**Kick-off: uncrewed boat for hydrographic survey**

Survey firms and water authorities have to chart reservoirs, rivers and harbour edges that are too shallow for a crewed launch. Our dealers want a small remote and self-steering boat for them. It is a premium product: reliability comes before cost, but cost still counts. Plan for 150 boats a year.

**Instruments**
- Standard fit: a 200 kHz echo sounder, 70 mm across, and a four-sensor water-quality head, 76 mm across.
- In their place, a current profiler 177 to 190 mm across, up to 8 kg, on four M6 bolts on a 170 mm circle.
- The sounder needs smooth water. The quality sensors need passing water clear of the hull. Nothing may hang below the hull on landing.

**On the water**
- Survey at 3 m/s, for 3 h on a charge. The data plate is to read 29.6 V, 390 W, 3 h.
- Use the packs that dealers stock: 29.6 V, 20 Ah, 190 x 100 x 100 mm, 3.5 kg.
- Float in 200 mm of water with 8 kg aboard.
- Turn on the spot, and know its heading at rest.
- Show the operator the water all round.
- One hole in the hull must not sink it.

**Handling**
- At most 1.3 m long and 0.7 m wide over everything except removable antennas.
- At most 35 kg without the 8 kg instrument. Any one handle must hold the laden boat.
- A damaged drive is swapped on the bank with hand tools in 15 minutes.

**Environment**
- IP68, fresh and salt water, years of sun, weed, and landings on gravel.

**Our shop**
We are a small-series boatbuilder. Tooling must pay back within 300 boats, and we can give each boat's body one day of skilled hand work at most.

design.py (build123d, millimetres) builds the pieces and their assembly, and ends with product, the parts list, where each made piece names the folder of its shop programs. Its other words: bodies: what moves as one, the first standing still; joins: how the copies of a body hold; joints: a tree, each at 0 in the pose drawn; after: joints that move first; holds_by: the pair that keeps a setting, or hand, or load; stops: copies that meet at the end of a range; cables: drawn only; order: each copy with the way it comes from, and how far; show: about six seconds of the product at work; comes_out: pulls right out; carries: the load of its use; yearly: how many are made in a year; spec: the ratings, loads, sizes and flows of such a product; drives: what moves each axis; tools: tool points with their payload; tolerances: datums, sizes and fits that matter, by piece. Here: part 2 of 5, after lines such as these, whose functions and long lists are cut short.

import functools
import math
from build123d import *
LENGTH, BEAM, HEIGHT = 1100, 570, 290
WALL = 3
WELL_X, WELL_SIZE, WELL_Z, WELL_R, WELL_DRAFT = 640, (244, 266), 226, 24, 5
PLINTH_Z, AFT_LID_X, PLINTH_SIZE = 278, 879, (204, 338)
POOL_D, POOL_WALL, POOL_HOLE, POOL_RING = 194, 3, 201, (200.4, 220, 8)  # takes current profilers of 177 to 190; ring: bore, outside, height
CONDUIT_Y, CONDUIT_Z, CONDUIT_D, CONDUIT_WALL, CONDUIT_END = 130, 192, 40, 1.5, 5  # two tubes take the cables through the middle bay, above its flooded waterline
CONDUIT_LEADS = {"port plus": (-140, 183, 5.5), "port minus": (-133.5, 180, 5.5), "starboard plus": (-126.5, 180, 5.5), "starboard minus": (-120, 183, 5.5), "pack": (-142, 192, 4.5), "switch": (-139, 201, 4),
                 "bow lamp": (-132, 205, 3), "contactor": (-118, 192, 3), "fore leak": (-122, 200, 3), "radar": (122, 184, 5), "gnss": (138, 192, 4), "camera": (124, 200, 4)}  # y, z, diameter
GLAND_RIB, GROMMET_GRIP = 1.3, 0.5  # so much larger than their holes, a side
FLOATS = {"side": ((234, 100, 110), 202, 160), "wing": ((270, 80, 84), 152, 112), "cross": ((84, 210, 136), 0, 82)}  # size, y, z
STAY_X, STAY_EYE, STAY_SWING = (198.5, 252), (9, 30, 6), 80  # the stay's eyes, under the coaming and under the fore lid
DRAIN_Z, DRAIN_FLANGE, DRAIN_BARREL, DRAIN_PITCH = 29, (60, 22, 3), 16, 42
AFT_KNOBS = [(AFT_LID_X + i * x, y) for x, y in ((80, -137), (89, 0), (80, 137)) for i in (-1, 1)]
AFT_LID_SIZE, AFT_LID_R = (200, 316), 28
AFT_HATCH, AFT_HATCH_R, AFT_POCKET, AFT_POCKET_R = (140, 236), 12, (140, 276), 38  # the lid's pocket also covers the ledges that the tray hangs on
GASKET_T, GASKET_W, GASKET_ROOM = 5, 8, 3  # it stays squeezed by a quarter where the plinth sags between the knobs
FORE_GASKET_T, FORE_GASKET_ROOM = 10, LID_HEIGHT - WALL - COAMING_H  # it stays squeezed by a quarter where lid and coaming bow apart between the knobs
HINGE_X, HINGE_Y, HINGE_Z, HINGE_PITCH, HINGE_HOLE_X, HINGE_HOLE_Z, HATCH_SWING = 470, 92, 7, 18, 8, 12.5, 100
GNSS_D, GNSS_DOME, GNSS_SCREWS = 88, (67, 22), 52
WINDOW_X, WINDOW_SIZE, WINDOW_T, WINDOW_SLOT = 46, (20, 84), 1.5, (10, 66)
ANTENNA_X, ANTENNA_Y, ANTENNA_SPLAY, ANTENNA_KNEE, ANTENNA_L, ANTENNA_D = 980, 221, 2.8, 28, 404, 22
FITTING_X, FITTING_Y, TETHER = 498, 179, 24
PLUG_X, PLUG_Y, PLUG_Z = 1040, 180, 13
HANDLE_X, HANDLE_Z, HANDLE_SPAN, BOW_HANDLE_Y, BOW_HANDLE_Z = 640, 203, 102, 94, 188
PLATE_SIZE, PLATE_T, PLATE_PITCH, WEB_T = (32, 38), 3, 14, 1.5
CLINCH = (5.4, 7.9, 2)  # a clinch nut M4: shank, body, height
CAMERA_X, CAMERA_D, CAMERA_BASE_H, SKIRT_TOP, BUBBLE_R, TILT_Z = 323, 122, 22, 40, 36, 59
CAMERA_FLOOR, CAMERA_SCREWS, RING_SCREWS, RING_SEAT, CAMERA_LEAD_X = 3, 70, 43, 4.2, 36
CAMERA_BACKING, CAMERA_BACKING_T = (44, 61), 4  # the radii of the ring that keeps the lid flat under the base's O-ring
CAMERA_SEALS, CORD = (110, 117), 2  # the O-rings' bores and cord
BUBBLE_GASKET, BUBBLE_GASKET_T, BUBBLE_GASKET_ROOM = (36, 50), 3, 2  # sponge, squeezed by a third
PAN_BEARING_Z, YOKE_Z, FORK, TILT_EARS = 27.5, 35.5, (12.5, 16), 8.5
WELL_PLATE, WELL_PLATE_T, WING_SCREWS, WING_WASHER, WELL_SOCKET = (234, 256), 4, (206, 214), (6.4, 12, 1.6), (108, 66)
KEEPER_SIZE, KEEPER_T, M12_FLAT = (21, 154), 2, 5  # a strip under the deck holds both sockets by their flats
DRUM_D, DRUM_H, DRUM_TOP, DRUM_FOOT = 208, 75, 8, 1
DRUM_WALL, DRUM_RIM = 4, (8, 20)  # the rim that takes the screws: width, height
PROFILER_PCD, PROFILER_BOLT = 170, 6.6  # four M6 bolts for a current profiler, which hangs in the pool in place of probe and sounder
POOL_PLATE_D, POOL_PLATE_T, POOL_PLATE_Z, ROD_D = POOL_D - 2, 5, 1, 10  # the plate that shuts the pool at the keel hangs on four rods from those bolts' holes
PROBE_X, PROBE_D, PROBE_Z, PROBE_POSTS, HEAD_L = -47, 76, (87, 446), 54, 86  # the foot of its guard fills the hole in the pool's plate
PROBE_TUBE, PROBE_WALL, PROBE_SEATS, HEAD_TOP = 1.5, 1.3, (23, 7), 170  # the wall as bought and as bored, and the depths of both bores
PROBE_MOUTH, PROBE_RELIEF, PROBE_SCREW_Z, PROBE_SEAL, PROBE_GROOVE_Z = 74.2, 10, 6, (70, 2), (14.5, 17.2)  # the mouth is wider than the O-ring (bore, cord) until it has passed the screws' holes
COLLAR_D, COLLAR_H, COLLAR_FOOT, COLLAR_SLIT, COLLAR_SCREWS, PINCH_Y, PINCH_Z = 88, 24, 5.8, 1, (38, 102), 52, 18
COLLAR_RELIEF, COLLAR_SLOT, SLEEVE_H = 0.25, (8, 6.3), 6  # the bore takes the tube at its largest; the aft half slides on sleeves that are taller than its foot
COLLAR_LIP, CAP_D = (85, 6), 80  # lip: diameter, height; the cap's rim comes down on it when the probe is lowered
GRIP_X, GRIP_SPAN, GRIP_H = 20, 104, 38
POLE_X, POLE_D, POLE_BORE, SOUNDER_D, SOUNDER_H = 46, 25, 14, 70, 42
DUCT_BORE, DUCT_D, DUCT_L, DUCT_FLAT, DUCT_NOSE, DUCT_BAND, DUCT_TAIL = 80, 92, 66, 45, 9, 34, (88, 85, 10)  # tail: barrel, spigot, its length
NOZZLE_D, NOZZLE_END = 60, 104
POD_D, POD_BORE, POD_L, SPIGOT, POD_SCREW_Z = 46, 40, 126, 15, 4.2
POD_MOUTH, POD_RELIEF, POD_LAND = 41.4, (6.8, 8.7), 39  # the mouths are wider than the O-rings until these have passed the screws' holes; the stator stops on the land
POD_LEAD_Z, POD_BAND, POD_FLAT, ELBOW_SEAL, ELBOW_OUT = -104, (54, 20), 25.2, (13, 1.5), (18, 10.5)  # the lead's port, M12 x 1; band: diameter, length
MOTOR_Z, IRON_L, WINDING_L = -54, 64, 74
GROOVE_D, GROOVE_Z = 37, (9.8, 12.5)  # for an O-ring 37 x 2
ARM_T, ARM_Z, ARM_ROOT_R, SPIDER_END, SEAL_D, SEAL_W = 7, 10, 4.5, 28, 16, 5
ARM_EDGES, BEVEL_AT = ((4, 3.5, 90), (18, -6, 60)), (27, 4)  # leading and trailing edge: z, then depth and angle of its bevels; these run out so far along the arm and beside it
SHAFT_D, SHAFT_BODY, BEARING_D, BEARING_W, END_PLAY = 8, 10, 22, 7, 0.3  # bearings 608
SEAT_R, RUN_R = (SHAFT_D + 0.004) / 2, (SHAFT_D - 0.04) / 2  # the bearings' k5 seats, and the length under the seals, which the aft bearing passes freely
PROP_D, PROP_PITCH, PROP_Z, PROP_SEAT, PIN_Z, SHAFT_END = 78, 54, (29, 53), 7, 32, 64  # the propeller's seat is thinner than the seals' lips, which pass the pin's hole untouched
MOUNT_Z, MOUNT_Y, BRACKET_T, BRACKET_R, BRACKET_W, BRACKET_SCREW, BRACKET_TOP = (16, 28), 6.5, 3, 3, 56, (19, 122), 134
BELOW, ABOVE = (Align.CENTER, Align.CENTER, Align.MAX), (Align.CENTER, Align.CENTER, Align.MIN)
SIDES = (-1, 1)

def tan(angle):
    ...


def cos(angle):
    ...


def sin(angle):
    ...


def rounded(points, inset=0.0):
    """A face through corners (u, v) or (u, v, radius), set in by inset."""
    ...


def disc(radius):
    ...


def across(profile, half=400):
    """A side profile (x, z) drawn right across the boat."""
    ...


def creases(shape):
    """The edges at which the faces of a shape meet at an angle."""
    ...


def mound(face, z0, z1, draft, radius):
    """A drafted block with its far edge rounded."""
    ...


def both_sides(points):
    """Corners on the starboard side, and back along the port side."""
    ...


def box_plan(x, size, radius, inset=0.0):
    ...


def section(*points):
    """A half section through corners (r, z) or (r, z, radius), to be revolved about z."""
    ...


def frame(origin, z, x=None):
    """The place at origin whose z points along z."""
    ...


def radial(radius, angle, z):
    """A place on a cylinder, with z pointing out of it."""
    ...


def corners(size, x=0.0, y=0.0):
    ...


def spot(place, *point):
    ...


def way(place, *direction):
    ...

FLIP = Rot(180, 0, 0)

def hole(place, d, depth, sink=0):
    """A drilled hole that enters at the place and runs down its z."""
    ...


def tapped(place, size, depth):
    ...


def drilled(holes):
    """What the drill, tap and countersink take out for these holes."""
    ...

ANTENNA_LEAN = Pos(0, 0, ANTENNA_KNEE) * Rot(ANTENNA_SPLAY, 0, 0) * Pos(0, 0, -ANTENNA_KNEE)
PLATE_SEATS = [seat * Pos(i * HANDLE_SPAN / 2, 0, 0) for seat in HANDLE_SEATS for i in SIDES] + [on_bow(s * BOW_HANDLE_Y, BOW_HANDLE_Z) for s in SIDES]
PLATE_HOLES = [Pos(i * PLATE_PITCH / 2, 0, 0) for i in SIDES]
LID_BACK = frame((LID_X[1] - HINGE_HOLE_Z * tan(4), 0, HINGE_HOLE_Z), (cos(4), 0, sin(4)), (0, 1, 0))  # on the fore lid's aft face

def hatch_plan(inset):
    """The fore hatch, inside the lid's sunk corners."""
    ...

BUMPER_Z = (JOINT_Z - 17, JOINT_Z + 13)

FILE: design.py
def conduit_gland(s):
    """A split rubber plug in the fore end of the port (-1) or starboard conduit. Its two ribs seal in the bore, and squeeze it round its leads."""
    r = CONDUIT_D / 2 - CONDUIT_WALL
    ribs = [p for z in (3, 10) for p in ((r, z), (r + GLAND_RIB, z + 0.5), (r + GLAND_RIB, z + 2), (r, z + 5))]
    with BuildPart() as gland:
        revolve(section((0, -5), (CONDUIT_D / 2 + 2, -5, 1), (CONDUIT_D / 2 + 2, 0), (r, 0), *ribs, (r, 17), (r - 1, 18), (0, 18)), Axis.Z)
        for y, z, d in CONDUIT_LEADS.values():
            if s * y > 0:
                with Locations((y - s * CONDUIT_Y, z - CONDUIT_Z, 18)):
                    Hole(d / 2)
    return gland.part


def make_port_gland():
    return conduit_gland(-1)


def make_starboard_gland():
    return conduit_gland(1)


def make_drain_socket():
    length, width, height = DRAIN_FLANGE
    with BuildPart() as socket:
        extrude(box_plan(0, (length, width), width / 2), height)
        Cylinder(DRAIN_BARREL / 2, 9, align=BELOW)
        Hole(6)
        with GridLocations(DRAIN_PITCH, 0, 2, 1):
            Hole(2.75)
    return socket.part


def make_side_float():
    with BuildPart() as block:
        Box(*FLOATS["side"][0])
    return block.part


def make_wing_float():
    with BuildPart() as block:
        Box(*FLOATS["wing"][0])
    return block.part


def make_cross_float():
    with BuildPart() as block:
        Box(*FLOATS["cross"][0])
    return block.part


def make_grommet(hole_d, wall, bore, tight=0.1):
    """It grips a wall that lies under z = 0, and is a little larger than the hole."""
    r, inner = hole_d / 2, bore / 2
    with BuildPart() as grommet:
        revolve(section((inner, 3), (r + 2, 3, 1.5), (r + 2, 0), (r + tight, 0), (r + tight, -wall - 0.2), (r + 0.7, -wall - 0.2), (r - 0.5, -wall - 3), (inner, -wall - 3)), Axis.Z)
    return grommet.part


# ======== Lids and what holds them
def make_fore_gasket():
    with BuildPart() as gasket:
        extrude(hatch_plan(14 - GASKET_W) - hatch_plan(14), FORE_GASKET_T)
    return gasket.part


def aft_seal_plan(grow):
    return box_plan(0, AFT_POCKET, AFT_POCKET_R, -grow)


def make_aft_gasket():
    with BuildPart() as gasket:
        extrude(aft_seal_plan(4 + GASKET_W) - aft_seal_plan(4), GASKET_T)
    return gasket.part


AFT_LID_T, AFT_LID_SKIN = HEIGHT - PLINTH_Z, 3


AFT_LID_HOLES = [hole(Pos(x - AFT_LID_X, y, 0) * FLIP, 6.6, AFT_LID_T) for x, y in AFT_KNOBS]
AFT_GROOVE = (3, 5 + GASKET_W)  # its walls, from the pocket


def make_aft_lid():
    with BuildPart() as lid:
        extrude(box_plan(0, AFT_LID_SIZE, AFT_LID_R), AFT_LID_T)
        extrude(aft_seal_plan(AFT_GROOVE[1]) - aft_seal_plan(AFT_GROOVE[0]), GASKET_ROOM, mode=Mode.SUBTRACT)
        extrude(aft_seal_plan(0), AFT_LID_T - AFT_LID_SKIN, mode=Mode.SUBTRACT)
        add(drilled(AFT_LID_HOLES), mode=Mode.SUBTRACT)
    return lid.part


def make_star_knob(stud):
    with BuildPart() as knob:
        with BuildSketch(Plane.XY.offset(9)) as star:
            SlotOverall(42, 8)
            SlotOverall(42, 8, rotation=90)
            fillet([v for v in star.vertices() if Vector(v.X, v.Y).length < 8], 11)
        extrude(amount=7)
        fillet(knob.edges().group_by(Axis.Z)[-1], 2)
        revolve(section((0, -stud), (3, -stud), (3, 0), (6.5, 0), (7.5, 9), (0, 9)), Axis.Z)
        revolve(section((4.2, 13), (5.5, 13), (5.5, 16), (4.2, 16)), Axis.Z, mode=Mode.SUBTRACT)
        with BuildSketch(Plane.XY.offset(16)):
            RegularPolygon(2.3, 6)
        extrude(amount=-3, mode=Mode.SUBTRACT)
    return knob.part


def make_bonded_insert(d, flange, sink=0):
    with BuildPart() as insert:
        r = d / 2 + 1.5
        revolve(section((d / 2, -sink), (r, -sink), (r, -WALL), (flange / 2, -WALL), (flange / 2, -WALL - 1.5), (r, -WALL - 1.5), (r, -15), (0, -15), (0, -13), (d / 2, -13)), Axis.Z)
    return insert.part


def make_stay_eye():
    length, width, height = STAY_EYE
    with BuildPart() as eye:
        extrude(box_plan(0, (length, width), 2), 2)
        extrude(Plane.YZ * rounded([(-5, 0), (5, 0), (4, height + 1, 3), (-4, height + 1, 3)]), 2, both=True)
        with Locations((0, 0, height - 2)):
            Cylinder(1.5, length, rotation=(0, 90, 0), mode=Mode.SUBTRACT)
    return eye.part


def make_wing_screw():
    with BuildPart() as screw:
        revolve(section((0, -16), (3, -16), (3, 0), (6.5, 0), (5, 8), (0, 8)), Axis.Z)
        add(across(rounded([(-5, 1), (5, 1), (15, 9, 3), (12, 17, 3), (3, 8), (-3, 8), (-12, 17, 3), (-15, 9, 3)]), 1.2))
    return screw.part


LEAF_FACE = Pos(-HINGE_X, 0, 0) * LID_BACK


def make_deck_leaf():
    """The torque hinge's fixed leaf, with its pin and the heel that stops the lid."""
    with BuildPart() as leaf:
        extrude(rounded([(-2, -18), (14, -18, 4), (14, 18, 4), (-2, 18)]), 2.5)
        for s in SIDES:
            add(Pos(0, s * 12.6, 0) * across(rounded([(-2.8, 0), (2.8, 0), (2.8, HINGE_Z + 2.8, 2.8), (-2.8, HINGE_Z + 2.8, 2.8)]), 5.4))
        with Locations((0, 0, HINGE_Z)):
            Cylinder(1.5, 30, rotation=(90, 0, 0))
        add(across(rounded([(5.5, 2), (9, 2), (9, 12), (5.5, 12)]), 2) - make_lid_leaf().rotate(Axis((0, 0, HINGE_Z), (0, 1, 0)), HATCH_SWING))
        with Locations([(HINGE_HOLE_X, s * HINGE_PITCH / 2, 2.5) for s in SIDES]):
            Hole(1.7)
    return max(leaf.solids(), key=lambda s: s.volume)


def make_lid_leaf():
    with BuildPart(mode=Mode.PRIVATE) as leaf:
        extrude(LEAF_FACE * Pos(0, -1, 0) * box_plan(0, (36, 11), 2), 3)
        with Locations((0, 0, HINGE_Z)):
            Cylinder(2.8, 14, rotation=(90, 0, 0))
            with Locations((-2.4, 0, 0.6)):
                Box(4, 14, 2.4)
            Cylinder(1.55, 14, rotation=(90, 0, 0), mode=Mode.SUBTRACT)
        with Locations([LEAF_FACE * Pos(s * HINGE_PITCH / 2, 0, 0) for s in SIDES]):
            Cylinder(1.5, 3, align=ABOVE, mode=Mode.SUBTRACT)
    return leaf.part


BACKING_HOLES = [tapped(Pos(0, s * HINGE_PITCH / 2, PLATE_T), 3, PLATE_T + 1.5) for s in SIDES]


def make_hinge_backing():
    with BuildPart() as plate:
        extrude(box_plan(0, (14, 34), 3), PLATE_T)
        add(drilled(BACKING_HOLES), mode=Mode.SUBTRACT)
    return plate.part


# ======== Handles
def handle_plate(bore):
    with BuildPart() as plate:
        extrude(box_plan(0, PLATE_SIZE, 5), PLATE_T)
        with Locations(PLATE_HOLES):
            Hole(bore / 2)
    return plate.part


def make_handle_plate():
    return handle_plate(4.5)


def make_handle_backing():
    """Its nuts are clinched in, so a handle is changed from outside."""
    return handle_plate(CLINCH[0])


def webbing(seat, edges):
    """A strap that lies under a plate at the seat, and twists on through pairs of edge points."""
    with BuildPart(mode=Mode.PRIVATE) as strap:
        with Locations(seat):
            Box(PLATE_SIZE[0] + 2, 25, WEB_T, align=ABOVE)
            with Locations(PLATE_HOLES):
                Cylinder(2.25, 6, mode=Mode.SUBTRACT)
        middles = [(Vector(a) + Vector(b)) / 2 for a, b in edges]
        cuts = []
        for k, (a, b) in enumerate(edges):
            wide, run = Vector(b) - Vector(a), middles[min(k + 1, len(edges) - 1)] - middles[max(k - 1, 0)]
            flat = wide.cross(run).normalized() if k else Vector(way(seat, 0, 0, 1)) * math.copysign(1, wide.cross(run).dot(Vector(way(seat, 0, 0, 1))))
            cuts.append(Face(Wire.make_polygon([Vector(p) + flat * (i * 0.45 * WEB_T) for p, i in ((a, 1), (b, 1), (b, -1), (a, -1))])))
        loft(cuts, ruled=True)
    return strap.part


def grip(radius, half_angle, d, ribs=0):
    """A curved rubber grip with cuffs, bowed toward -y with its middle at the origin. One with finger ribs has a seam round its middle."""
    with BuildPart(mode=Mode.PRIVATE) as rubber:
        arcs = [(-half_angle, 2 * half_angle, d / 2 - 1, 0), *[(-0.3, 0.6, d / 2 - 0.7, 0)] * bool(ribs), *[(a, half_angle / 4, d / 2, 0) for a in (-half_angle - 1, 0.75 * half_angle + 1)],
                *[((k - 0.27) * half_angle / 5.5, half_angle / 10, d / 2 - 3, 3.2) for k in range(-(ribs // 2), ribs - ribs // 2)]]
        for start, span, r, out in arcs:
            add(Pos(0, radius, 0) * Rot(0, 0, start - 90) * Solid.revolve(Plane.XZ * Pos(radius + out, 0) * disc(r), span, Axis.Z))
    return rubber.part


def make_side_handle():
    with BuildPart() as handle:
        add(Pos(0, -73, 30) * grip(82, 44, 26, 7))
        add(Pos(0, -56, 30) * Pos(0, 200, 0) * Rot(0, 0, -104.5) * Solid.revolve(Plane.XZ * Pos(200, 0) * box_plan(0, (4, 14), 1.5), 29, Axis.Z))
        for s in SIDES:
            edges = [((66, -12, 0.75), (66, 12, 0.75)), ((71, -14, 1.5), (74, 10, 3)), ((73, -22, 9), (88, -12, 20)), ((68, -38, 21), (73, -38, 39)), ((52, -54, 22), (52, -54, 38))]
            add(webbing(Pos(s * HANDLE_SPAN / 2, 0, 0), [[(s * x, y, z) for x, y, z in pair] for pair in edges]))
    return handle.part


def make_bow_handle():
    with BuildPart() as handle:
        add(Pos(6, 0, BUMPER_Z[1] + 12.5) * Rot(0, 0, -90) * grip(300, 13.5, 24))
        for s, seat in zip(SIDES, PLATE_SEATS[4:]):
            at_plate = [[spot(seat, -s * x, y, z) for y in (-12, 12)] for x, z in ((15, 0.75), (18.5, 0.75), (23, 4), (23, 10))]
            add(webbing(seat, at_plate + [[(x, s * y, z) for z in zs] for x, y, zs in ((21, 113, (174, 198)), (15, 90, (172, 194)), (13, 62, (174, 187)))]))
    return handle.part


# ======== Bought fittings on deck
def make_gnss_antenna():
    r, h = GNSS_DOME[0] / 2, GNSS_DOME[1]
    with BuildPart() as dome:
        revolve(section((0, -14), (5.5, -14), (5.5, 0), (GNSS_D / 2, 0), (GNSS_D / 2, 2.5, 0.8), (r - 1.5, 2.5), (r + 1, h - 5, 12), (r / 2, h, 50), (0, h)), Axis.Z)
        with Locations(corners((GNSS_SCREWS, GNSS_SCREWS))):
            Hole(1.7)
    return dome.part


def make_nose_window():
    with BuildPart() as window:
        extrude(box_plan(0, WINDOW_SIZE, 2), WINDOW_T)
    return window.part


def make_bow_lamp():
    with BuildPart() as lamp:
        extrude(box_plan(0, (15, 78), 2), -7)
        extrude(box_plan(0, (8, 62), 3.5), 2)
    return lamp.part


def make_panel_nut(d, flats):
    with BuildPart() as nut:
        with BuildSketch():
            RegularPolygon(flats / 2, 6, major_radius=False)
            Circle(d / 2, mode=Mode.SUBTRACT)
        extrude(amount=4)
    return nut.part


def make_antenna_socket():
    """N-type bulkhead socket, 5/8-24 UNEF."""
    with BuildPart() as socket:
        extrude(Pos(0, 0, 2) * box_plan(0, (26, 26), 3), 3)
        revolve(section((0, -22), (4.5, -22), (4.5, -12), (8, -12), (8, 3), (7.94, 3), (7.94, 20), (4, 20), (4, 12), (0, 12)), Axis.Z)
    return socket.part


def make_dust_cap():
    """The socket's gasket, with its tethered cap."""
    with BuildPart() as cap:
        extrude(box_plan(0, (32, 32), 4), 2)
        add(across(rounded([(15, 0), (20, 0), (38, 0), (38, 3), (20, 3), (15, 2)]), 4))
        with Locations((45, 0, -7)):
            Cylinder(10, 12, align=ABOVE)
            with PolarLocations(10, 12, 15):  # grip ribs
                Cylinder(0.9, 11, align=ABOVE)
            Cylinder(8, 9, align=ABOVE, mode=Mode.SUBTRACT)
        Hole(8.1)
    return cap.part


def make_antenna_foot():
    with BuildPart() as foot:
        revolve(section((7.94, 5), (9.5, 5), (9.5, ANTENNA_KNEE + 2), (0, ANTENNA_KNEE + 2), (0, 21), (7.94, 21)), Axis.Z)
        add(ANTENNA_LEAN * Solid.revolve(section((0, 26), (11, 26), (11, 44), (14, 46), (14, 62), (12.5, 64), (12.5, 88), (13.5, 89), (13.5, 96), (0, 96)), 360, Axis.Z))
    return foot.part


def make_antenna_ferrule():
    with BuildPart() as ferrule:
        revolve(section((0, 96), (ANTENNA_D / 2, 96), (ANTENNA_D / 2, 114), (0, 114)), Axis.Z)
    return ferrule.part


def make_antenna_rod():
    with BuildPart() as rod:
        revolve(section((0, 114), (ANTENNA_D / 2, 114), (ANTENNA_D / 2, ANTENNA_L - 22), (13, ANTENNA_L - 22), (13, ANTENNA_L, 3), (0, ANTENNA_L)), Axis.Z)
    return rod.part


def make_deck_fitting():
    """The body of the power switch, and of the charging socket."""
    with BuildPart() as fitting:
        extrude(box_plan(0, (28, 28), 4), 3)
        revolve(section((0, -32), (9, -32), (9, -14), (11, -14), (11, 0), (0, 0)), Axis.Z)
    return fitting.part


def make_fitting_bezel():
    with BuildPart() as bezel:
        extrude(Pos(0, 0, 3) * box_plan(0, (26, 26), 3), 5)
        extrude(Pos(0, 0, 5) * (box_plan(0, (28, 28), 4) - box_plan(0, (25, 25), 2.5)), 0.8, mode=Mode.SUBTRACT)  # the seam round its sides
        with Locations((0, 0, 8)):
            Hole(9, 1.5)
    return bezel.part


def make_fitting_cap():
    with BuildPart() as cap:
        revolve(section((0, 8), (14.5, 8), (14.5, 13, 2), (0, 13)), Axis.Z)
        extrude(Pos(0, 0, 8) * box_plan(-2, (34, 11), 3), 3)
        add(across(rounded([(14.5, 0), (21, 0), (21, 11, 3), (12, 11), (12, 8), (14.5, 8)]), 9))  # the lug that it folds back on
        add(across(rounded([(-TETHER - 4, 0), (-16.5, 0), (-16.5, 9), (-18.5, 9), (-18.5, 1.5), (-TETHER - 4, 1.5)]), 4))
        with Locations((-TETHER, 0, 1.5)):
            Hole(1.7)
    return cap.part


def make_drive_socket():
    with BuildPart() as socket:
        extrude(box_plan(0, (26, 26), 4), 2.5)
        revolve(section((0, -24), (6, -24), (6, -12), (8, -12), (8, 0), (10.5, 0), (10.5, PLUG_Z + 10.5, 7), (0, PLUG_Z + 10.5)), Axis.Z)
        with Locations((15, 0, PLUG_Z)):
            Cylinder(10, 30, rotation=(0, 90, 0))
    return socket.part


def make_plug_ring():
    with BuildPart() as ring:
        revolve(section((10, 20), (12, 20), (12, 38), (10, 38)), Axis.Z)
        with Locations((0, 0, 29)), PolarLocations(13.2, 8):
            Cylinder(2, 12, mode=Mode.SUBTRACT)
        add(across(rounded([(10.5, 22), (13.5, 22, 1), (15.5, 36, 6), (15.5, 50, 1), (14, 50), (14, 37), (10.5, 37)]), 4))  # its latch, which lies on the plug
        with Locations((14, 0, 46)):
            Box(1.5, 13, 8, align=(Align.MIN, Align.CENTER, Align.CENTER))
    return ring.part


def make_drive_plug():
    ribs = [p for z in (58, 63, 68) for p in ((14, z), (12.8, z + 0.5), (12.8, z + 2), (14, z + 2.5))]
    with BuildPart() as plug:
        revolve(section((0, 30), (10, 30), (10, 38), (14, 38), *ribs, (14, 73), (10, 78), (8.5, 88), (0, 88)), Axis.Z)
    return plug.part


def make_m12_socket():
    with BuildPart() as socket:
        revolve(section((0, -14), (4, -14), (4, -10), (6, -10), (6, 0), (8.5, 0), (8.5, 3), (6, 3), (6, 13), (0, 13)), Axis.Z)
        with Locations((M12_FLAT, 0, 0)):
            Box(2, 12, 10, align=(Align.MIN, Align.CENTER, Align.MAX), mode=Mode.SUBTRACT)
    return socket.part


def m12_hole():
    """The hole with a flat, in which a socket can't turn."""
    return disc(6.15) - box_plan(M12_FLAT + 1.15, (2, 12), 0)


def make_socket_keeper():
    with BuildPart() as keeper:
        with BuildSketch():
            add(box_plan(WELL_SOCKET[0], KEEPER_SIZE, 10))
            Circle(POOL_RING[1] / 2 + 1, mode=Mode.SUBTRACT)
            with Locations([(WELL_SOCKET[0], s * WELL_SOCKET[1]) for s in SIDES]):
                add(m12_hole(), mode=Mode.SUBTRACT)
        extrude(amount=KEEPER_T)
    return keeper.part


def make_m12_plug():
    with BuildPart() as plug:
        revolve(section((6, 5), (7.5, 5), (7.5, 18), (6.5, 19), (6.5, 28), (4.5, 36), (0, 36), (0, 13), (6, 13)), Axis.Z)
    return plug.part


def make_blind_plug():
    """The membrane vents, and the drain plug."""
    with BuildPart() as plug:
        revolve(section((0, -10), (6, -10), (6, 0), (9, 0), (9, 6, 2), (0, 6)), Axis.Z)
    return plug.part


def make_lamp_bezel():
    with BuildPart() as bezel:
        add(mound(box_plan(0, (86, 38), 14), 0, 7, 10, 3))
        extrude(Pos(0, 0, 4) * box_plan(0, (66, 22), 10), 4, mode=Mode.SUBTRACT)
        Cylinder(4, 9, align=BELOW)
    return bezel.part


def make_lamp_lens():
    with BuildPart() as lens:
        revolve(rounded([(-32, 0), (32, 0), (32, 3, 2), (0, 14.5, 60), (-32, 3, 2)]), Axis.X)
        split(bisect_by=Plane.XY.offset(2))
    return Pos(0, 0, 2) * lens.part


# ======== Dome camera
def cord_groove(bore, z, cord=CORD):
    """The section of a face groove, above z, that squeezes an O-ring by a fifth."""
    inner, outer, top = bore / 2 - 0.15 * cord, bore / 2 + 1.15 * cord, z + 0.8 * cord
    return section((inner, z), (outer, z), (outer, top), (inner, top))


def make_camera_base():
    r = CAMERA_D / 2
    with BuildPart() as base:
        revolve(section((11, 0), (r, 0), (r, CAMERA_BASE_H), (r - 2.5, CAMERA_BASE_H), (r - 2.5, CAMERA_FLOOR), (15, CAMERA_FLOOR), (15, PAN_BEARING_Z + 5), (12.08, PAN_BEARING_Z + 5), (12.08, PAN_BEARING_Z), (10.5, PAN_BEARING_Z),
                        (10.5, 24.5), (3.5, 24.5), (3.5, 22), (11, 22)), Axis.Z)
        revolve(cord_groove(CAMERA_SEALS[0], 0), Axis.Z, mode=Mode.SUBTRACT)
        with Locations(corners((CAMERA_SCREWS, CAMERA_SCREWS))):
            Cylinder(4.5, CAMERA_BASE_H, align=ABOVE)
            Hole(1.75)
        with GridLocations(0, 15, 1, 2):
            Hole(1.2)
        with Locations((CAMERA_LEAD_X, 0, 0)):
            Hole(5)
        with Locations((-13, 0, 10)):
            Box(8, 8, 10, mode=Mode.SUBTRACT)
    return base.part


def make_camera_skirt():
    r, z0, z1 = CAMERA_D / 2, CAMERA_BASE_H, SKIRT_TOP
    inner, outer, floor = BUBBLE_GASKET[0] - 0.3, BUBBLE_GASKET[1] + 0.3, z1 - BUBBLE_GASKET_ROOM
    with BuildPart() as skirt:
        revolve(section((r - 2.8, z0), (r + 2, z0), (r, z0 + 8, 20), (51, z1), (outer, z1), (outer, floor), (inner, floor), (inner, z1), (32, z1), (32, z1 - RING_SEAT), (49, z1 - RING_SEAT), (r - 5, z0 + 7),
                        (r - 5, z0 - 3), (r - 2.8, z0 - 3)), Axis.Z)
        revolve(cord_groove(CAMERA_SEALS[1], z0), Axis.Z, mode=Mode.SUBTRACT)
        with Locations([(x, y, z0) for x, y in corners((CAMERA_SCREWS, CAMERA_SCREWS))]):
            Cone(4.5, 2.5, z1 - z0 - 2, align=ABOVE)
            Cylinder(2, 7, align=ABOVE, mode=Mode.SUBTRACT)
        with PolarLocations(RING_SCREWS, 4):
            Hole(1.25)
    return skirt.part


def make_camera_ring():
    z = SKIRT_TOP
    with BuildPart() as ring:
        revolve(section((40.3, z), (50, z), (49.5, z + 4, 3), (44.5, z + 7.8, 5), (BUBBLE_R + 0.3, z + 8), (BUBBLE_R + 0.3, z + 2.5), (40.3, z + 2.5)), Axis.Z)
        with Locations((0, 0, z)), PolarLocations(RING_SCREWS, 4):
            Cylinder(0.85, 6.6, align=ABOVE, mode=Mode.SUBTRACT)
        with Locations((0, 0, z + 4.5)), PolarLocations(46.5, 3, 168, 24, endpoint=True):  # three blind eyes toward the bow
            Cylinder(1.1, 4, align=ABOVE, mode=Mode.SUBTRACT)
    return ring.part


def make_bubble_gasket():
    with BuildPart() as gasket:
        extrude(disc(BUBBLE_GASKET[1]) - disc(BUBBLE_GASKET[0]), BUBBLE_GASKET_T)
        with PolarLocations(RING_SCREWS, 4):
            Hole(1.1)
    return gasket.part


def dome_section(r, wall, z0):
    return [(r - wall, z0), (r, z0), (r, TILT_Z + r, r), (0, TILT_Z + r), (0, TILT_Z + r - wall), (r - wall, TILT_Z + r - wall, r - wall)]


def make_camera_backing():
    with BuildPart() as ring:
        extrude(disc(CAMERA_BACKING[1]) - disc(CAMERA_BACKING[0]), CAMERA_BACKING_T)
        with Locations(corners((CAMERA_SCREWS, CAMERA_SCREWS))):
            Hole(1.7)
    return ring.part


def make_heat_insert(d):
    with BuildPart() as insert:
        Cylinder(d / 2 + 0.5, 2 * d, align=BELOW)
        Hole(d / 2)
    return insert.part


def make_camera_bubble():
    with BuildPart() as bubble:
        revolve(section(*dome_section(BUBBLE_R, 2, SKIRT_TOP)), Axis.Z)
        revolve(section((BUBBLE_R - 1, SKIRT_TOP), (40, SKIRT_TOP), (40, SKIRT_TOP + 2.5), (BUBBLE_R - 1, SKIRT_TOP + 2.5)), Axis.Z)
    return bubble.part


def d_shaft(d, z0, z1):
    """A shaft with a flat, or the hole for it."""
    return Solid.make_cylinder(d / 2, z1 - z0, Plane.XY.offset(z0)).split(Plane.YZ.offset(d / 2 - 0.5), Keep.BOTTOM)


def make_pan_yoke():
    with BuildPart() as yoke:
        revolve(section((0, PAN_BEARING_Z), (7.42, PAN_BEARING_Z), (7.42, PAN_BEARING_Z + 5), (8.7, PAN_BEARING_Z + 5), (8.7, YOKE_Z - 2), (30, YOKE_Z - 2), (30, YOKE_Z), (28.2, YOKE_Z), (28.2, YOKE_Z + 2), (0, YOKE_Z + 2)), Axis.Z)
        for s in SIDES:
            add(Pos(0, s * sum(FORK) / 2, 0) * across(rounded([(-10, YOKE_Z), (10, YOKE_Z), (6, TILT_Z + 13, 5), (-6, TILT_Z + 13, 5)]), (FORK[1] - FORK[0]) / 2))
        with Locations((0, 0, TILT_Z)):
            Cylinder(1.65, 40, rotation=(90, 0, 0), mode=Mode.SUBTRACT)
            with Locations([(0, FORK[1] - 3, s * TILT_EARS) for s in SIDES]):  # bosses for the motor's screws
                Cylinder(2.5, 6, rotation=(90, 0, 0))
                Cylinder(0.85, 6, rotation=(90, 0, 0), mode=Mode.SUBTRACT)
        add(d_shaft(4.2, PAN_BEARING_Z, YOKE_Z), mode=Mode.SUBTRACT)
        with Locations((21, 0, 0)):
            Hole(4)
    return yoke.part


def make_camera_shroud():
    with BuildPart() as shroud:
        revolve(section(*dome_section(30, 1.6, YOKE_Z)), Axis.Z)
        add(across(rounded([(-40, TILT_Z - 15), (0, TILT_Z - 15), (5, TILT_Z + 40), (-40, TILT_Z + 40)]), 8), mode=Mode.SUBTRACT)
    return shroud.part


def make_tilt_cradle():
    """z is the tilt axis, toward the motor."""
    half = FORK[0] - 0.5
    with BuildPart() as cradle:
        Cylinder(13, 2 * half - 5)
        chamfer(cradle.edges().filter_by(GeomType.CIRCLE), 1)
        Cylinder(5, 2 * half)
        Cylinder(7.1, 30, rotation=(0, 90, 0), mode=Mode.SUBTRACT)
        add(d_shaft(3.2, 6, half), mode=Mode.SUBTRACT)
        Cylinder(1.6, half, align=BELOW, mode=Mode.SUBTRACT)
    return cradle.part


def make_camera_module():
    with BuildPart() as module:
        revolve(section((0, -13), (7, -13), (7, 26), (5, 26), (5, 24.5), (0, 25.5)), Axis.Z)
    return module.part


def make_pan_motor():
    with BuildPart() as motor:
        revolve(section((0, -20), (10, -20), (10, -11), (9.5, -11), (9.5, -10), (10, -10), (10, 0), (2.05, 0), (2.05, -4), (0, -4)), Axis.Z)
        with GridLocations(0, 15, 1, 2):
            Hole(1, 5)
    return motor.part


def make_tilt_motor():
    with BuildPart() as motor:
        Cylinder(6, 10.5, align=BELOW)
        extrude(box_plan(0, (7, 2 * TILT_EARS + 6), 3), -1)
        Hole(1.55, 4)
        with GridLocations(0, 2 * TILT_EARS, 1, 2):
            Hole(1.2)
    return motor.part


def make_motor_output(d, length):
    with BuildPart() as output:
        Cylinder(d / 2, 4, align=BELOW)
        add(d_shaft(d, 0, length))
    return output.part


def make_camera_board():
    with BuildPart() as board:
        extrude(box_plan(0, (24, 46), 2), 1.6)
        with GridLocations(0, 16, 1, 3):
            Box(12, 11, 6, align=ABOVE)
    return board.part


# ======== Instrument well
DRUM_SCREWS = [(sin(a) * (DRUM_D - DRUM_RIM[0]) / 2, cos(a) * (DRUM_D - DRUM_RIM[0]) / 2) for a in range(0, 360, 60)]

WELL_PLATE_HOLES = [hole(Pos(x, y, 0) * FLIP, 4.5, WELL_PLATE_T + 1, 9) for x, y in DRUM_SCREWS]
DRUM_LEAD, DRUM_BORE = radial(DRUM_D / 2, 60, 51), PROBE_D + 1
DRUM_HOLES = [*[tapped(Pos(x, y, 0) * FLIP, 4, 13.5) for x, y in DRUM_SCREWS], *[tapped(Pos(x, y, DRUM_H), 4, DRUM_TOP + 1.5) for x, y in corners(COLLAR_SCREWS, PROBE_X)],
              *[hole(Pos(GRIP_X, s * GRIP_SPAN / 2, DRUM_H), 5.5, DRUM_TOP + 1) for s in SIDES], hole(DRUM_LEAD, 9, DRUM_WALL + 1)]

PROFILER_BOLTS = corners([PROFILER_PCD * cos(45)] * 2)
POOL_PLATE_HOLES = [hole(Pos(x, y, 0) * FLIP, PROFILER_BOLT, POOL_PLATE_T + 1, 13.5) for x, y in PROFILER_BOLTS]
ROD_L, ROD_BORE, ROD_THREAD = WELL_Z - POOL_PLATE_Z - POOL_PLATE_T, 5, 15


def make_well_plate():
    with BuildPart() as plate:
        with BuildSketch():
            RectangleRounded(*WELL_PLATE, 20)
            with Locations(corners(WING_SCREWS)):
                Circle(3.3, mode=Mode.SUBTRACT)
            with Locations([(WELL_SOCKET[0] + 10, s * WELL_SOCKET[1]) for s in SIDES]):
                SlotCenterToCenter(20, 20, mode=Mode.SUBTRACT)
            with Locations((PROBE_X, 0)):
                Circle(PROBE_D / 2 + 1, mode=Mode.SUBTRACT)
            with Locations((POLE_X, 0)):
                Circle(10.25, mode=Mode.SUBTRACT)
            with GridLocations(0, 120, 1, 2):  # lightening, under the drum
                SlotOverall(90, 36, mode=Mode.SUBTRACT)
            with Locations(PROFILER_BOLTS):
                Circle(PROFILER_BOLT / 2, mode=Mode.SUBTRACT)
        extrude(amount=WELL_PLATE_T)
        add(drilled(WELL_PLATE_HOLES), mode=Mode.SUBTRACT)
    return plate.part


def pool_plate_plan():
    return disc(POOL_PLATE_D / 2) - Pos(PROBE_X, 0) * disc(PROBE_D / 2 + 1) - Pos(POLE_X, 0) * disc(SOUNDER_D / 2 + 0.5)


def make_pool_plate():
    """It carries the keel's line across the moon pool, so that smooth water meets the sounder's face, which lies flush in it."""
    with BuildPart() as plate:
        extrude(pool_plate_plan(), POOL_PLATE_T)
        add(drilled(POOL_PLATE_HOLES), mode=Mode.SUBTRACT)
    return plate.part


def make_pool_rod():
    """A tube, tapped M6 at both ends."""
    with BuildPart() as rod:
        Cylinder(ROD_D / 2, ROD_L, align=ABOVE)
        Hole(ROD_BORE / 2)
        with Locations(Pos(0, 0, ROD_L), FLIP):
            Cylinder(3, ROD_THREAD, align=BELOW, mode=Mode.SUBTRACT)
    return rod.part


def make_drum():
    r, (rim, rim_h), ceiling = DRUM_D / 2, DRUM_RIM, DRUM_H - DRUM_TOP
    with BuildPart() as drum:
        revolve(section((r - rim, 0), (r - DRUM_FOOT, 0), (r, DRUM_FOOT), (r, DRUM_H - 1), (r - 1, DRUM_H), (0, DRUM_H), (0, ceiling), (r - DRUM_WALL, ceiling), (r - DRUM_WALL, rim_h), (r - rim, rim_h)), Axis.Z)
        with Locations((PROBE_X, 0, DRUM_H)):
            Hole(DRUM_BORE / 2)
        add(drilled(DRUM_HOLES), mode=Mode.SUBTRACT)
    return drum.part


def make_drum_handle():
    half = GRIP_SPAN / 2
    with BuildPart() as handle:
        bow = rounded([(-half - 7, 0), (-half + 7, 0), (-half + 9, GRIP_H - 11, 10), (half - 9, GRIP_H - 11, 10), (half - 7, 0), (half + 7, 0), (half + 5, GRIP_H, 20), (-half - 5, GRIP_H, 20)])
        extrude(Plane.YZ * bow, 9, both=True)
        fillet([e for e in creases(handle.part) if (e @ 0.5).Z > 1], 3)
        with GridLocations(0, GRIP_SPAN, 1, 2):
            Cylinder(2.5, 12, align=ABOVE, mode=Mode.SUBTRACT)
    return handle.part


LUG_T, LUG_R = 8, COLLAR_H - PINCH_Z
LUG_REACH = PINCH_Y + LUG_R
COLLAR_HOLES = [hole(frame((COLLAR_SLIT, s * PINCH_Y, PINCH_Z), (-1, 0, 0), (0, 0, 1)), 4.5, LUG_T + 1) for s in SIDES]


def collar_slot(s):
    return Pos(0, s * COLLAR_SCREWS[1] / 2) * box_plan(COLLAR_SCREWS[0] / 2, COLLAR_SLOT, COLLAR_SLOT[1] / 2)


def collar_plan(level):
    """Half the probe's collar from above: its foot, the band with two lugs that stands on it."""
    with BuildSketch(mode=Mode.PRIVATE) as half:
        if level == "foot":
            add(rounded(both_sides([(0, 62), (26, 60, 10), (47, 22, 30)])))
        elif level == "lip":
            Circle(COLLAR_LIP[0] / 2)
        else:
            Circle(COLLAR_D / 2)
            Rectangle(2 * (COLLAR_SLIT + LUG_T), 2 * LUG_REACH)
            fillet([v for v in half.vertices() if v.X > 0 and abs(v.Y) < COLLAR_D / 2 and abs(v.Y) > 1], 4.5)
        with Locations((-COLLAR_RELIEF, 0)):
            Circle(PROBE_D / 2 + COLLAR_RELIEF, mode=Mode.SUBTRACT)
        split(bisect_by=Plane.YZ.offset(COLLAR_SLIT))
    return half.face()


def make_collar_half():
    with BuildPart() as collar:
        extrude(collar_plan("foot"), COLLAR_FOOT, dir=(0, 0, 1))
        extrude(collar_plan("band"), COLLAR_H, dir=(0, 0, 1))
        for s in SIDES:
            extrude(collar_slot(s), COLLAR_FOOT, mode=Mode.SUBTRACT)
        fillet([e for e in collar.edges().filter_by(Axis.X).group_by(Axis.Z)[-1] if abs(e.center().Y) > PINCH_Y], LUG_R)
        extrude(Pos(0, 0, COLLAR_H) * collar_plan("lip"), COLLAR_LIP[1], dir=(0, 0, 1))
        add(drilled(COLLAR_HOLES), mode=Mode.SUBTRACT)
    return collar.part


PROBE_L, PROBE_BORE = PROBE_Z[1] - PROBE_Z[0], PROBE_D - 2 * PROBE_WALL
PROBE_HOLES = [hole(radial(PROBE_D / 2, a, PROBE_SCREW_Z), 4.2, PROBE_WALL + 1) for a in (0, 120, 240)]  # for set screws that stand in them as pins, flush, so as to pass the collar
PROBE_BORES = [(PROBE_MOUTH / 2, 0), (PROBE_MOUTH / 2, PROBE_RELIEF), (PROBE_BORE / 2, PROBE_RELIEF + 2), (PROBE_BORE / 2, PROBE_SEATS[0]), (PROBE_D / 2 - PROBE_TUBE, PROBE_SEATS[0] + 0.5),
               (PROBE_D / 2 - PROBE_TUBE, PROBE_L - PROBE_SEATS[1] - 0.5), (PROBE_BORE / 2, PROBE_L - PROBE_SEATS[1]), (PROBE_BORE / 2, PROBE_L)]
EYE_L, EYE_T, EYE_TURNS, POST_H = 15, 1, (-95, -20), 4
CAP_H, CAP_DISC, CAP_BOSS, CAP_PINS = 9, 65, (32, 1), (44, 4, 3)  # boss: diameter, height; holes for a pin spanner: pitch, diameter, depth
CAP_TOP, CAP_RECESS = CAP_H + CAP_BOSS[1], (44, 5)  # recess in the spigot: diameter, depth
CAP_BREAK = 0.5  # on the edges that the hand meets as it lifts the probe
CAP_SPIGOT = [(PROBE_BORE / 2 - 1.1, -5), (PROBE_BORE / 2 - 0.1, -4), (PROBE_BORE / 2 - 0.1, 0), (CAP_D / 2 - CAP_BREAK, 0), (CAP_D / 2, CAP_BREAK)]
CAP_CROWN = [(CAP_D / 2, 4), (CAP_D / 2 - 1, 5), (CAP_DISC / 2, 5), (CAP_DISC / 2, CAP_H - CAP_BREAK), (CAP_DISC / 2 - CAP_BREAK, CAP_H), (CAP_BOSS[0] / 2 + 1, CAP_H), (CAP_BOSS[0] / 2, CAP_TOP)]
CAP_PROFILE = [(0, CAP_RECESS[1] - 5), (CAP_RECESS[0] / 2, CAP_RECESS[1] - 5), (CAP_RECESS[0] / 2, -5), *CAP_SPIGOT, *CAP_CROWN, (0, CAP_TOP)]
CAP_HOLES = [*[tapped(Pos(s * PROBE_POSTS / 2, 0, CAP_H), 5, 8.5) for s in SIDES], *[hole(Pos(0, s * CAP_PINS[0] / 2, CAP_H), *CAP_PINS[1:], CAP_PINS[1] + 2 * CAP_BREAK) for s in SIDES],
             {**hole(Pos(0, 0, CAP_TOP), 10.25, 20), "tap": 12, "tap_depth": 19.5}]


def make_probe_tube():
    with BuildPart() as tube:
        revolve(section((PROBE_D / 2, PROBE_L), (PROBE_D / 2, 0), *PROBE_BORES), Axis.Z)
        add(drilled(PROBE_HOLES), mode=Mode.SUBTRACT)
    return tube.part


def make_probe_cap():
    with BuildPart() as cap:
        revolve(section(*CAP_PROFILE), Axis.Z)
        add(drilled(CAP_HOLES), mode=Mode.SUBTRACT)
    return cap.part


def make_sensor_head():
    """Four water-quality sensors in a slotted guard, and their electronics, which reach up into the tube."""
    r, mouth, (low, high), groove = PROBE_BORE / 2 - 0.1, PROBE_MOUTH / 2 - 0.1, PROBE_GROOVE_Z, PROBE_SEAL[0] / 2
    with BuildPart() as head:
        revolve(section((0, -14), (33, -14), (33, 4 - HEAD_L), (0, 4 - HEAD_L), (0, -HEAD_L), (PROBE_D / 2, -HEAD_L, 3), (PROBE_D / 2, 0), (mouth, 0), (mouth, PROBE_RELIEF - 0.5), (r, PROBE_RELIEF),
                        (r, low), (groove, low), (groove, high), (r, high), (r, 22), (22, 22), (22, HEAD_TOP), (0, HEAD_TOP)), Axis.Z)
        with Locations((0, 0, -48)), PolarLocations(35, 8):
            Box(10, 14, 52, mode=Mode.SUBTRACT)
        with Locations((0, 0, -14)), PolarLocations(16, 4):
            Cylinder(7.5, 55, align=BELOW)
        with Locations([h["place"] for h in PROBE_HOLES]):
            Cylinder(2, 10, align=BELOW, mode=Mode.SUBTRACT)
    return head.part


def make_lanyard_eye():
    """Crimped on the wire, and clamped under its post."""
    with BuildPart() as eye:
        Cylinder(6, EYE_T, align=ABOVE)
        with Locations((EYE_L - 5, 0, 2)):
            Cylinder(2, 10, rotation=(0, 90, 0))
        Hole(2.65)
    return eye.part


def make_probe_socket():
    with BuildPart() as socket:
        revolve(section((0, -12), (6, -12), (6, 0), (6.5, 0), (6.5, 17), (8, 17), (8, 30), (0, 30)), Axis.Z)
        with BuildSketch():
            RegularPolygon(8.5, 6, major_radius=False)
        extrude(amount=7)
    return socket.part


def make_probe_plug():
    with BuildPart() as plug:
        revolve(section((8, 17), (11, 17), (11, 40), (12, 41), (12, 69), (9.5, 71), (9.5, 96), (7.5, 98), (7.5, 102), (9, 103), (9, 113, 2), (0, 113), (0, 30), (8, 30)), Axis.Z)
    return plug.part


POLE_L = WELL_Z - SOUNDER_H - POOL_PLATE_Z
POLE_SOCKET = (16, 18, 22)  # in the foot: thread, its depth, the core hole's depth
POLE_TOP = [(POLE_D / 2, 0), (8.9, 0), (8.9, 3), (10, 3), (10, 19), (9, 20)]


def make_sounder_pole():
    """z = 0 under the well plate; M20 x 1.5 above, M16 x 1.5 in the foot."""
    with BuildPart() as pole:
        revolve(section((POLE_BORE / 2, -POLE_L), (POLE_D / 2, -POLE_L), *POLE_TOP, (POLE_BORE / 2, POLE_TOP[-1][1])), Axis.Z)
        with Locations((0, 0, -POLE_L)):
            Cylinder(POLE_SOCKET[0] / 2, POLE_SOCKET[1], align=ABOVE, mode=Mode.SUBTRACT)
            Cylinder(POLE_SOCKET[0] / 2 - 0.75, POLE_SOCKET[2], align=ABOVE, mode=Mode.SUBTRACT)
    return pole.part


def make_sounder():
    with BuildPart() as sounder:
        revolve(section((0, -SOUNDER_H), (SOUNDER_D / 2, -SOUNDER_H, 1), (SOUNDER_D / 2, -12, 8), (14, 0), (8, 0), (8, 14), (0, 14)), Axis.Z)
    return sounder.part


# ======== Drives: z runs aft along the shaft, x is up
ARMS, POD_SCREWS = (45, 135, 225, 315), (60, 180, 300)
MOUNT_HOLES = [frame((DUCT_FLAT, s * MOUNT_Y, z), (1, 0, 0), (0, 0, 1)) for z in MOUNT_Z for s in SIDES]
NOZZLE_SCREW_Z, NOZZLE_OUT = DUCT_L - DUCT_TAIL[2] / 2, DUCT_FLAT - 0.3
DUCT_PROFILE = [(DUCT_BORE / 2, 3), (DUCT_BORE / 2 + 3, 0), (DUCT_D / 2 - 1, 0), (DUCT_D / 2, 1), (DUCT_D / 2, DUCT_BAND - 2), (DUCT_TAIL[0] / 2, DUCT_BAND), (DUCT_TAIL[0] / 2, DUCT_L - DUCT_TAIL[2]),
                (DUCT_TAIL[1] / 2, DUCT_L - DUCT_TAIL[2]), (DUCT_TAIL[1] / 2, DUCT_L - 0.5), (DUCT_TAIL[1] / 2 - 0.5, DUCT_L), (DUCT_BORE / 2, DUCT_L)]
DUCT_HOLES = [*[hole(radial(DUCT_D / 2, a, ARM_Z), 4.5, 7, 9) for a in ARMS], *[tapped(p, 4, 7.5) for p in MOUNT_HOLES],
              *[tapped(radial(DUCT_TAIL[1] / 2, a, NOZZLE_SCREW_Z), 3, 4) for a in POD_SCREWS]]
POD_SCREW_PLACES = [radial(POD_D / 2, a, z) for z in (-POD_SCREW_Z, POD_SCREW_Z - POD_L) for a in POD_SCREWS]
POD_LEAD = radial(POD_FLAT, 0, POD_LEAD_Z)
POD_HOLES = [*[hole(p, 3.4, 4, 6.7) for p in POD_SCREW_PLACES], {**hole(POD_LEAD, 11, 11), "tap": 12, "pitch": 1, "tap_depth": 9}]
BAND_Z, BAND_SLOPE = [POD_LEAD_Z + s * POD_BAND[1] / 2 for s in SIDES], (POD_BAND[0] - POD_D) / 2
POD_OUTSIDE = [(POD_D / 2, 0), (POD_D / 2, BAND_Z[1] + BAND_SLOPE), (POD_BAND[0] / 2, BAND_Z[1]), (POD_BAND[0] / 2, BAND_Z[0]), (POD_D / 2, BAND_Z[0] - BAND_SLOPE), (POD_D / 2, -POD_L)]


def pod_bore(depth):
    """One end of the pod from inside, from its mouth to the land."""
    return [(POD_MOUTH / 2 + 0.3, 0), (POD_MOUTH / 2, 0.6), (POD_MOUTH / 2, POD_RELIEF[0]), (POD_BORE / 2, POD_RELIEF[1]), (POD_BORE / 2, depth), (POD_LAND / 2, depth)]


POD_BORES = [[(r, -z) for r, z in pod_bore(IRON_L / 2 - MOTOR_Z)], [(r, z - POD_L) for r, z in pod_bore(SPIGOT + 0.5)]]
SPIGOT_R, STEP_R, ARM_R = POD_BORE / 2 - 0.025, POD_MOUTH / 2 - 0.05, DUCT_BORE / 2 - 0.03
SPIDER_HOLES = [*[tapped(radial(ARM_R, a, ARM_Z), 4, 11.5) for a in ARMS], *[tapped(radial(STEP_R, a, -POD_SCREW_Z), 3, 6.6) for a in POD_SCREWS]]
NOSE_HOLES = [tapped(radial(STEP_R, -a, -POD_SCREW_Z), 3, 6.6) for a in POD_SCREWS]
SHAFT_HOLES = [{**hole(radial(PROP_SEAT / 2, 0, PIN_Z), 2.8, PROP_SEAT + 2), "ream": 3}]


def spigot(seat):
    """The end of a cap that enters the pod: bearing seat, lead-ins, O-ring groove, and the step that fills the pod's mouth."""
    r, g = BEARING_D / 2, GROOVE_D / 2
    return [(8.5, seat + 2 - SPIGOT), (8.5, seat - SPIGOT), (r, seat - SPIGOT), (r, 0.5 - SPIGOT), (r + 0.5, -SPIGOT), (SPIGOT_R - 0.5, -SPIGOT), (SPIGOT_R, 0.5 - SPIGOT),
            (SPIGOT_R, -GROOVE_Z[1]), (g, -GROOVE_Z[1]), (g, -GROOVE_Z[0]), (SPIGOT_R, -GROOVE_Z[0]), (SPIGOT_R, -POD_RELIEF[1] + 0.3), (STEP_R, -POD_RELIEF[0] + 0.3), (STEP_R, 0), (POD_D / 2, 0)]


SPIDER_SEAT = BEARING_W + END_PLAY
SPIDER_PROFILE = [(4.5, SPIDER_SEAT + 2 - SPIGOT), *spigot(SPIDER_SEAT), (POD_D / 2, ARM_EDGES[0][0]), (ARM_R, ARM_EDGES[0][0]), (ARM_R, ARM_EDGES[1][0]), (POD_D / 2, ARM_EDGES[1][0]), (13, SPIDER_END), (SEAL_D / 2 + 0.5, SPIDER_END),
                  (SEAL_D / 2, SPIDER_END - 0.5), (SEAL_D / 2, SPIDER_END - 2 * SEAL_W - 0.5), (4.5, SPIDER_END - 2 * SEAL_W - 0.5)]
NOSE_PROFILE = [(0, BEARING_W + 2 - SPIGOT), *spigot(BEARING_W), (POD_D / 2, POD_D / 2 + 1, POD_D / 2), (0, POD_D / 2 + 1)]
FRONT_BEARING_Z = SPIGOT - POD_L - BEARING_W
SHAFT_PROFILE = [(0, FRONT_BEARING_Z), (SEAT_R - 0.5, FRONT_BEARING_Z), (SEAT_R, FRONT_BEARING_Z + 0.5), (SEAT_R, SPIGOT - POD_L), (SHAFT_BODY / 2, SPIGOT - POD_L), (SHAFT_BODY / 2, -SPIGOT),
                 (SEAT_R, -SPIGOT), (SEAT_R, BEARING_W - SPIGOT), (RUN_R, BEARING_W - SPIGOT + 1), (RUN_R, PROP_Z[0] - 2), (PROP_SEAT / 2, PROP_Z[0]), (PROP_SEAT / 2, PROP_Z[1] - 2),
                 (2.3, PROP_Z[1] - 2), (2.3, PROP_Z[1]), (3, PROP_Z[1]), (3, SHAFT_END - 0.7), (2.3, SHAFT_END), (0, SHAFT_END)]


def make_duct():
    with BuildPart() as duct:
        revolve(section(*DUCT_PROFILE), Axis.Z)
        with Locations((DUCT_FLAT + 5, 0, DUCT_NOSE)):
            Box(10, 40, DUCT_BAND, align=ABOVE, mode=Mode.SUBTRACT)
        add(drilled(DUCT_HOLES), mode=Mode.SUBTRACT)
    return duct.part


NOZZLE_HOLES = [hole(radial(NOZZLE_OUT, a, NOZZLE_SCREW_Z), 3.5, 3) for a in POD_SCREWS]


def nozzle_lines():
    """The nozzle's outside and inside, from its socket to its mouth, with 0.6 degrees of draft."""
    z0, knee, socket = DUCT_L - DUCT_TAIL[2], DUCT_L + 1.5, DUCT_TAIL[1] / 2 + 0.1
    out = lambda z: NOZZLE_OUT - (z - NOZZLE_SCREW_Z) * tan(0.6)
    return ([(out(z0), z0), (out(knee + 0.3), knee + 0.3, 10), (NOZZLE_D / 2 + 2, NOZZLE_END)],
            [(socket + (knee - z0) * tan(0.6), z0), (socket, knee, 8), (NOZZLE_D / 2, NOZZLE_END)])


def make_nozzle():
    outside, inside = nozzle_lines()
    with BuildPart() as nozzle:
        revolve(section(*outside, *inside[::-1]), Axis.Z)
        add(drilled(NOZZLE_HOLES), mode=Mode.SUBTRACT)
    return nozzle.part


def make_motor_pod():
    with BuildPart() as pod:
        revolve(section(*POD_OUTSIDE, *POD_BORES[1], *POD_BORES[0][::-1]), Axis.Z)
        with Locations(POD_LEAD):
            Box(POD_L, POD_D, BAND_SLOPE, align=ABOVE, mode=Mode.SUBTRACT)
        add(drilled(POD_HOLES), mode=Mode.SUBTRACT)
    return pod.part


def spider_plan():
    """The hub and its four arms from behind, drawn past the tips."""
    with BuildSketch(mode=Mode.PRIVATE) as star:
        Circle(POD_D / 2)
        for a in ARMS[:2]:
            Rectangle(DUCT_BORE + 12, ARM_T, rotation=a)
        fillet([v for v in star.vertices() if abs(Vector(v.X, v.Y).length - POD_D / 2) < 0.01 and abs(v.Y) > 1], ARM_ROOT_R)
    return star.face()


def bevel_runs():
    """Beside each arm, on both its sides: the place where a bevel runs out toward the hub, with x along the arm."""
    return [Rot(0, 0, a) * Pos(BEVEL_AT[0], s * BEVEL_AT[1]) for a in ARMS for s in SIDES]


def make_spider():
    """Its arms are bevelled to a blunt nose and a long tail, so that they leave little wake ahead of the blades."""
    with BuildPart() as spider:
        revolve(section(*SPIDER_PROFILE), Axis.Z)
        extrude(disc(DUCT_BORE) - spider_plan(), 20, dir=(0, 0, 1), mode=Mode.SUBTRACT)
        for z, depth, angle in ARM_EDGES:
            half = abs(depth) * tan(angle / 2)
            bevel = Solid.revolve(section((0, z), (half, z), (0, z + depth)), 360, Axis.Z) + Solid.extrude(Plane.YZ * rounded([(-half, z), (half, z), (0, z + depth)]), (ARM_R, 0, 0))
            add([run * bevel for run in bevel_runs()], mode=Mode.SUBTRACT)
        add(drilled(SPIDER_HOLES), mode=Mode.SUBTRACT)
    return spider.part


def make_nose_cap():
    with BuildPart() as cap:
        revolve(section(*NOSE_PROFILE), Axis.Z)
        add(drilled(NOSE_HOLES), mode=Mode.SUBTRACT)
    return cap.part


def make_drive_shaft():
    with BuildPart() as shaft:
        revolve(section(*SHAFT_PROFILE), Axis.Z)
        with Locations((0, 0, PIN_Z)):
            Cylinder(1.5, SHAFT_BODY, rotation=(0, 90, 0), mode=Mode.SUBTRACT)
    return shaft.part


def make_stator():
    with BuildPart() as stator:
        Cylinder(POD_BORE / 2 - 0.03, IRON_L)
        Cylinder(11.5, IRON_L, mode=Mode.SUBTRACT)
        with PolarLocations(11.5, 12):
            Box(2, 1.5, IRON_L, mode=Mode.SUBTRACT)
        for s in SIDES:  # the end windings
            revolve(section((13, s * IRON_L / 2), (18, s * IRON_L / 2), (18, s * WINDING_L / 2, 2), (13, s * WINDING_L / 2, 2)), Axis.Z)
    return stator.part


def make_rotor():
    with BuildPart() as rotor:
        revolve(section((SHAFT_BODY / 2 + 0.02, -35), (10, -35), (10, -32), (11, -32), (11, 32), (10, 32), (10, 35), (SHAFT_BODY / 2 + 0.02, 35)), Axis.Z)
    return rotor.part


def make_shaft_seal():
    with BuildPart() as seal:
        r = SHAFT_D / 2
        revolve(section((r + 1, 0), (SEAL_D / 2 + 0.1, 0), (SEAL_D / 2 + 0.1, SEAL_W), (6.8, SEAL_W), (6.8, 1.2), (5.4, 1.2), (5.4, 4.2), (r + 0.4, 4.2), (r - 0.15, 3.4)), Axis.Z)
    return seal.part


def make_cable_elbow():
    """The lead's penetrator: screwed into the pod, with an O-ring under its flange. Its head swivels, and the lead is potted in it."""
    (bore, cord), (reach, height) = ELBOW_SEAL, ELBOW_OUT
    with BuildPart() as elbow:
        revolve(section((0, -5.5), (6, -5.5), (6, 0), (9.5, 0), (9.5, 2), (6.5, 2), (6.5, height + 6.5, 4), (0, height + 6.5)), Axis.Z)
        with BuildSketch(Plane.XY.offset(2)):
            RegularPolygon(8, 6, major_radius=False)
        extrude(amount=2)
        revolve(cord_groove(bore, 0, cord), Axis.Z, mode=Mode.SUBTRACT)
        with Locations((reach / 2, 0, height)):
            Cylinder(6.2, reach, rotation=(0, 90, 0))
    return elbow.part


def foil(chord, thick):
    """A lens with blunt edges."""
    a, b = chord / 2, 0.45
    return Face(Wire([Edge.make_three_point_arc((-a, b), (0, thick / 2), (a, b)), Edge.make_line((a, b), (a, -b)), Edge.make_three_point_arc((a, -b), (0, -thick / 2), (-a, -b)), Edge.make_line((-a, -b), (-a, b))]))
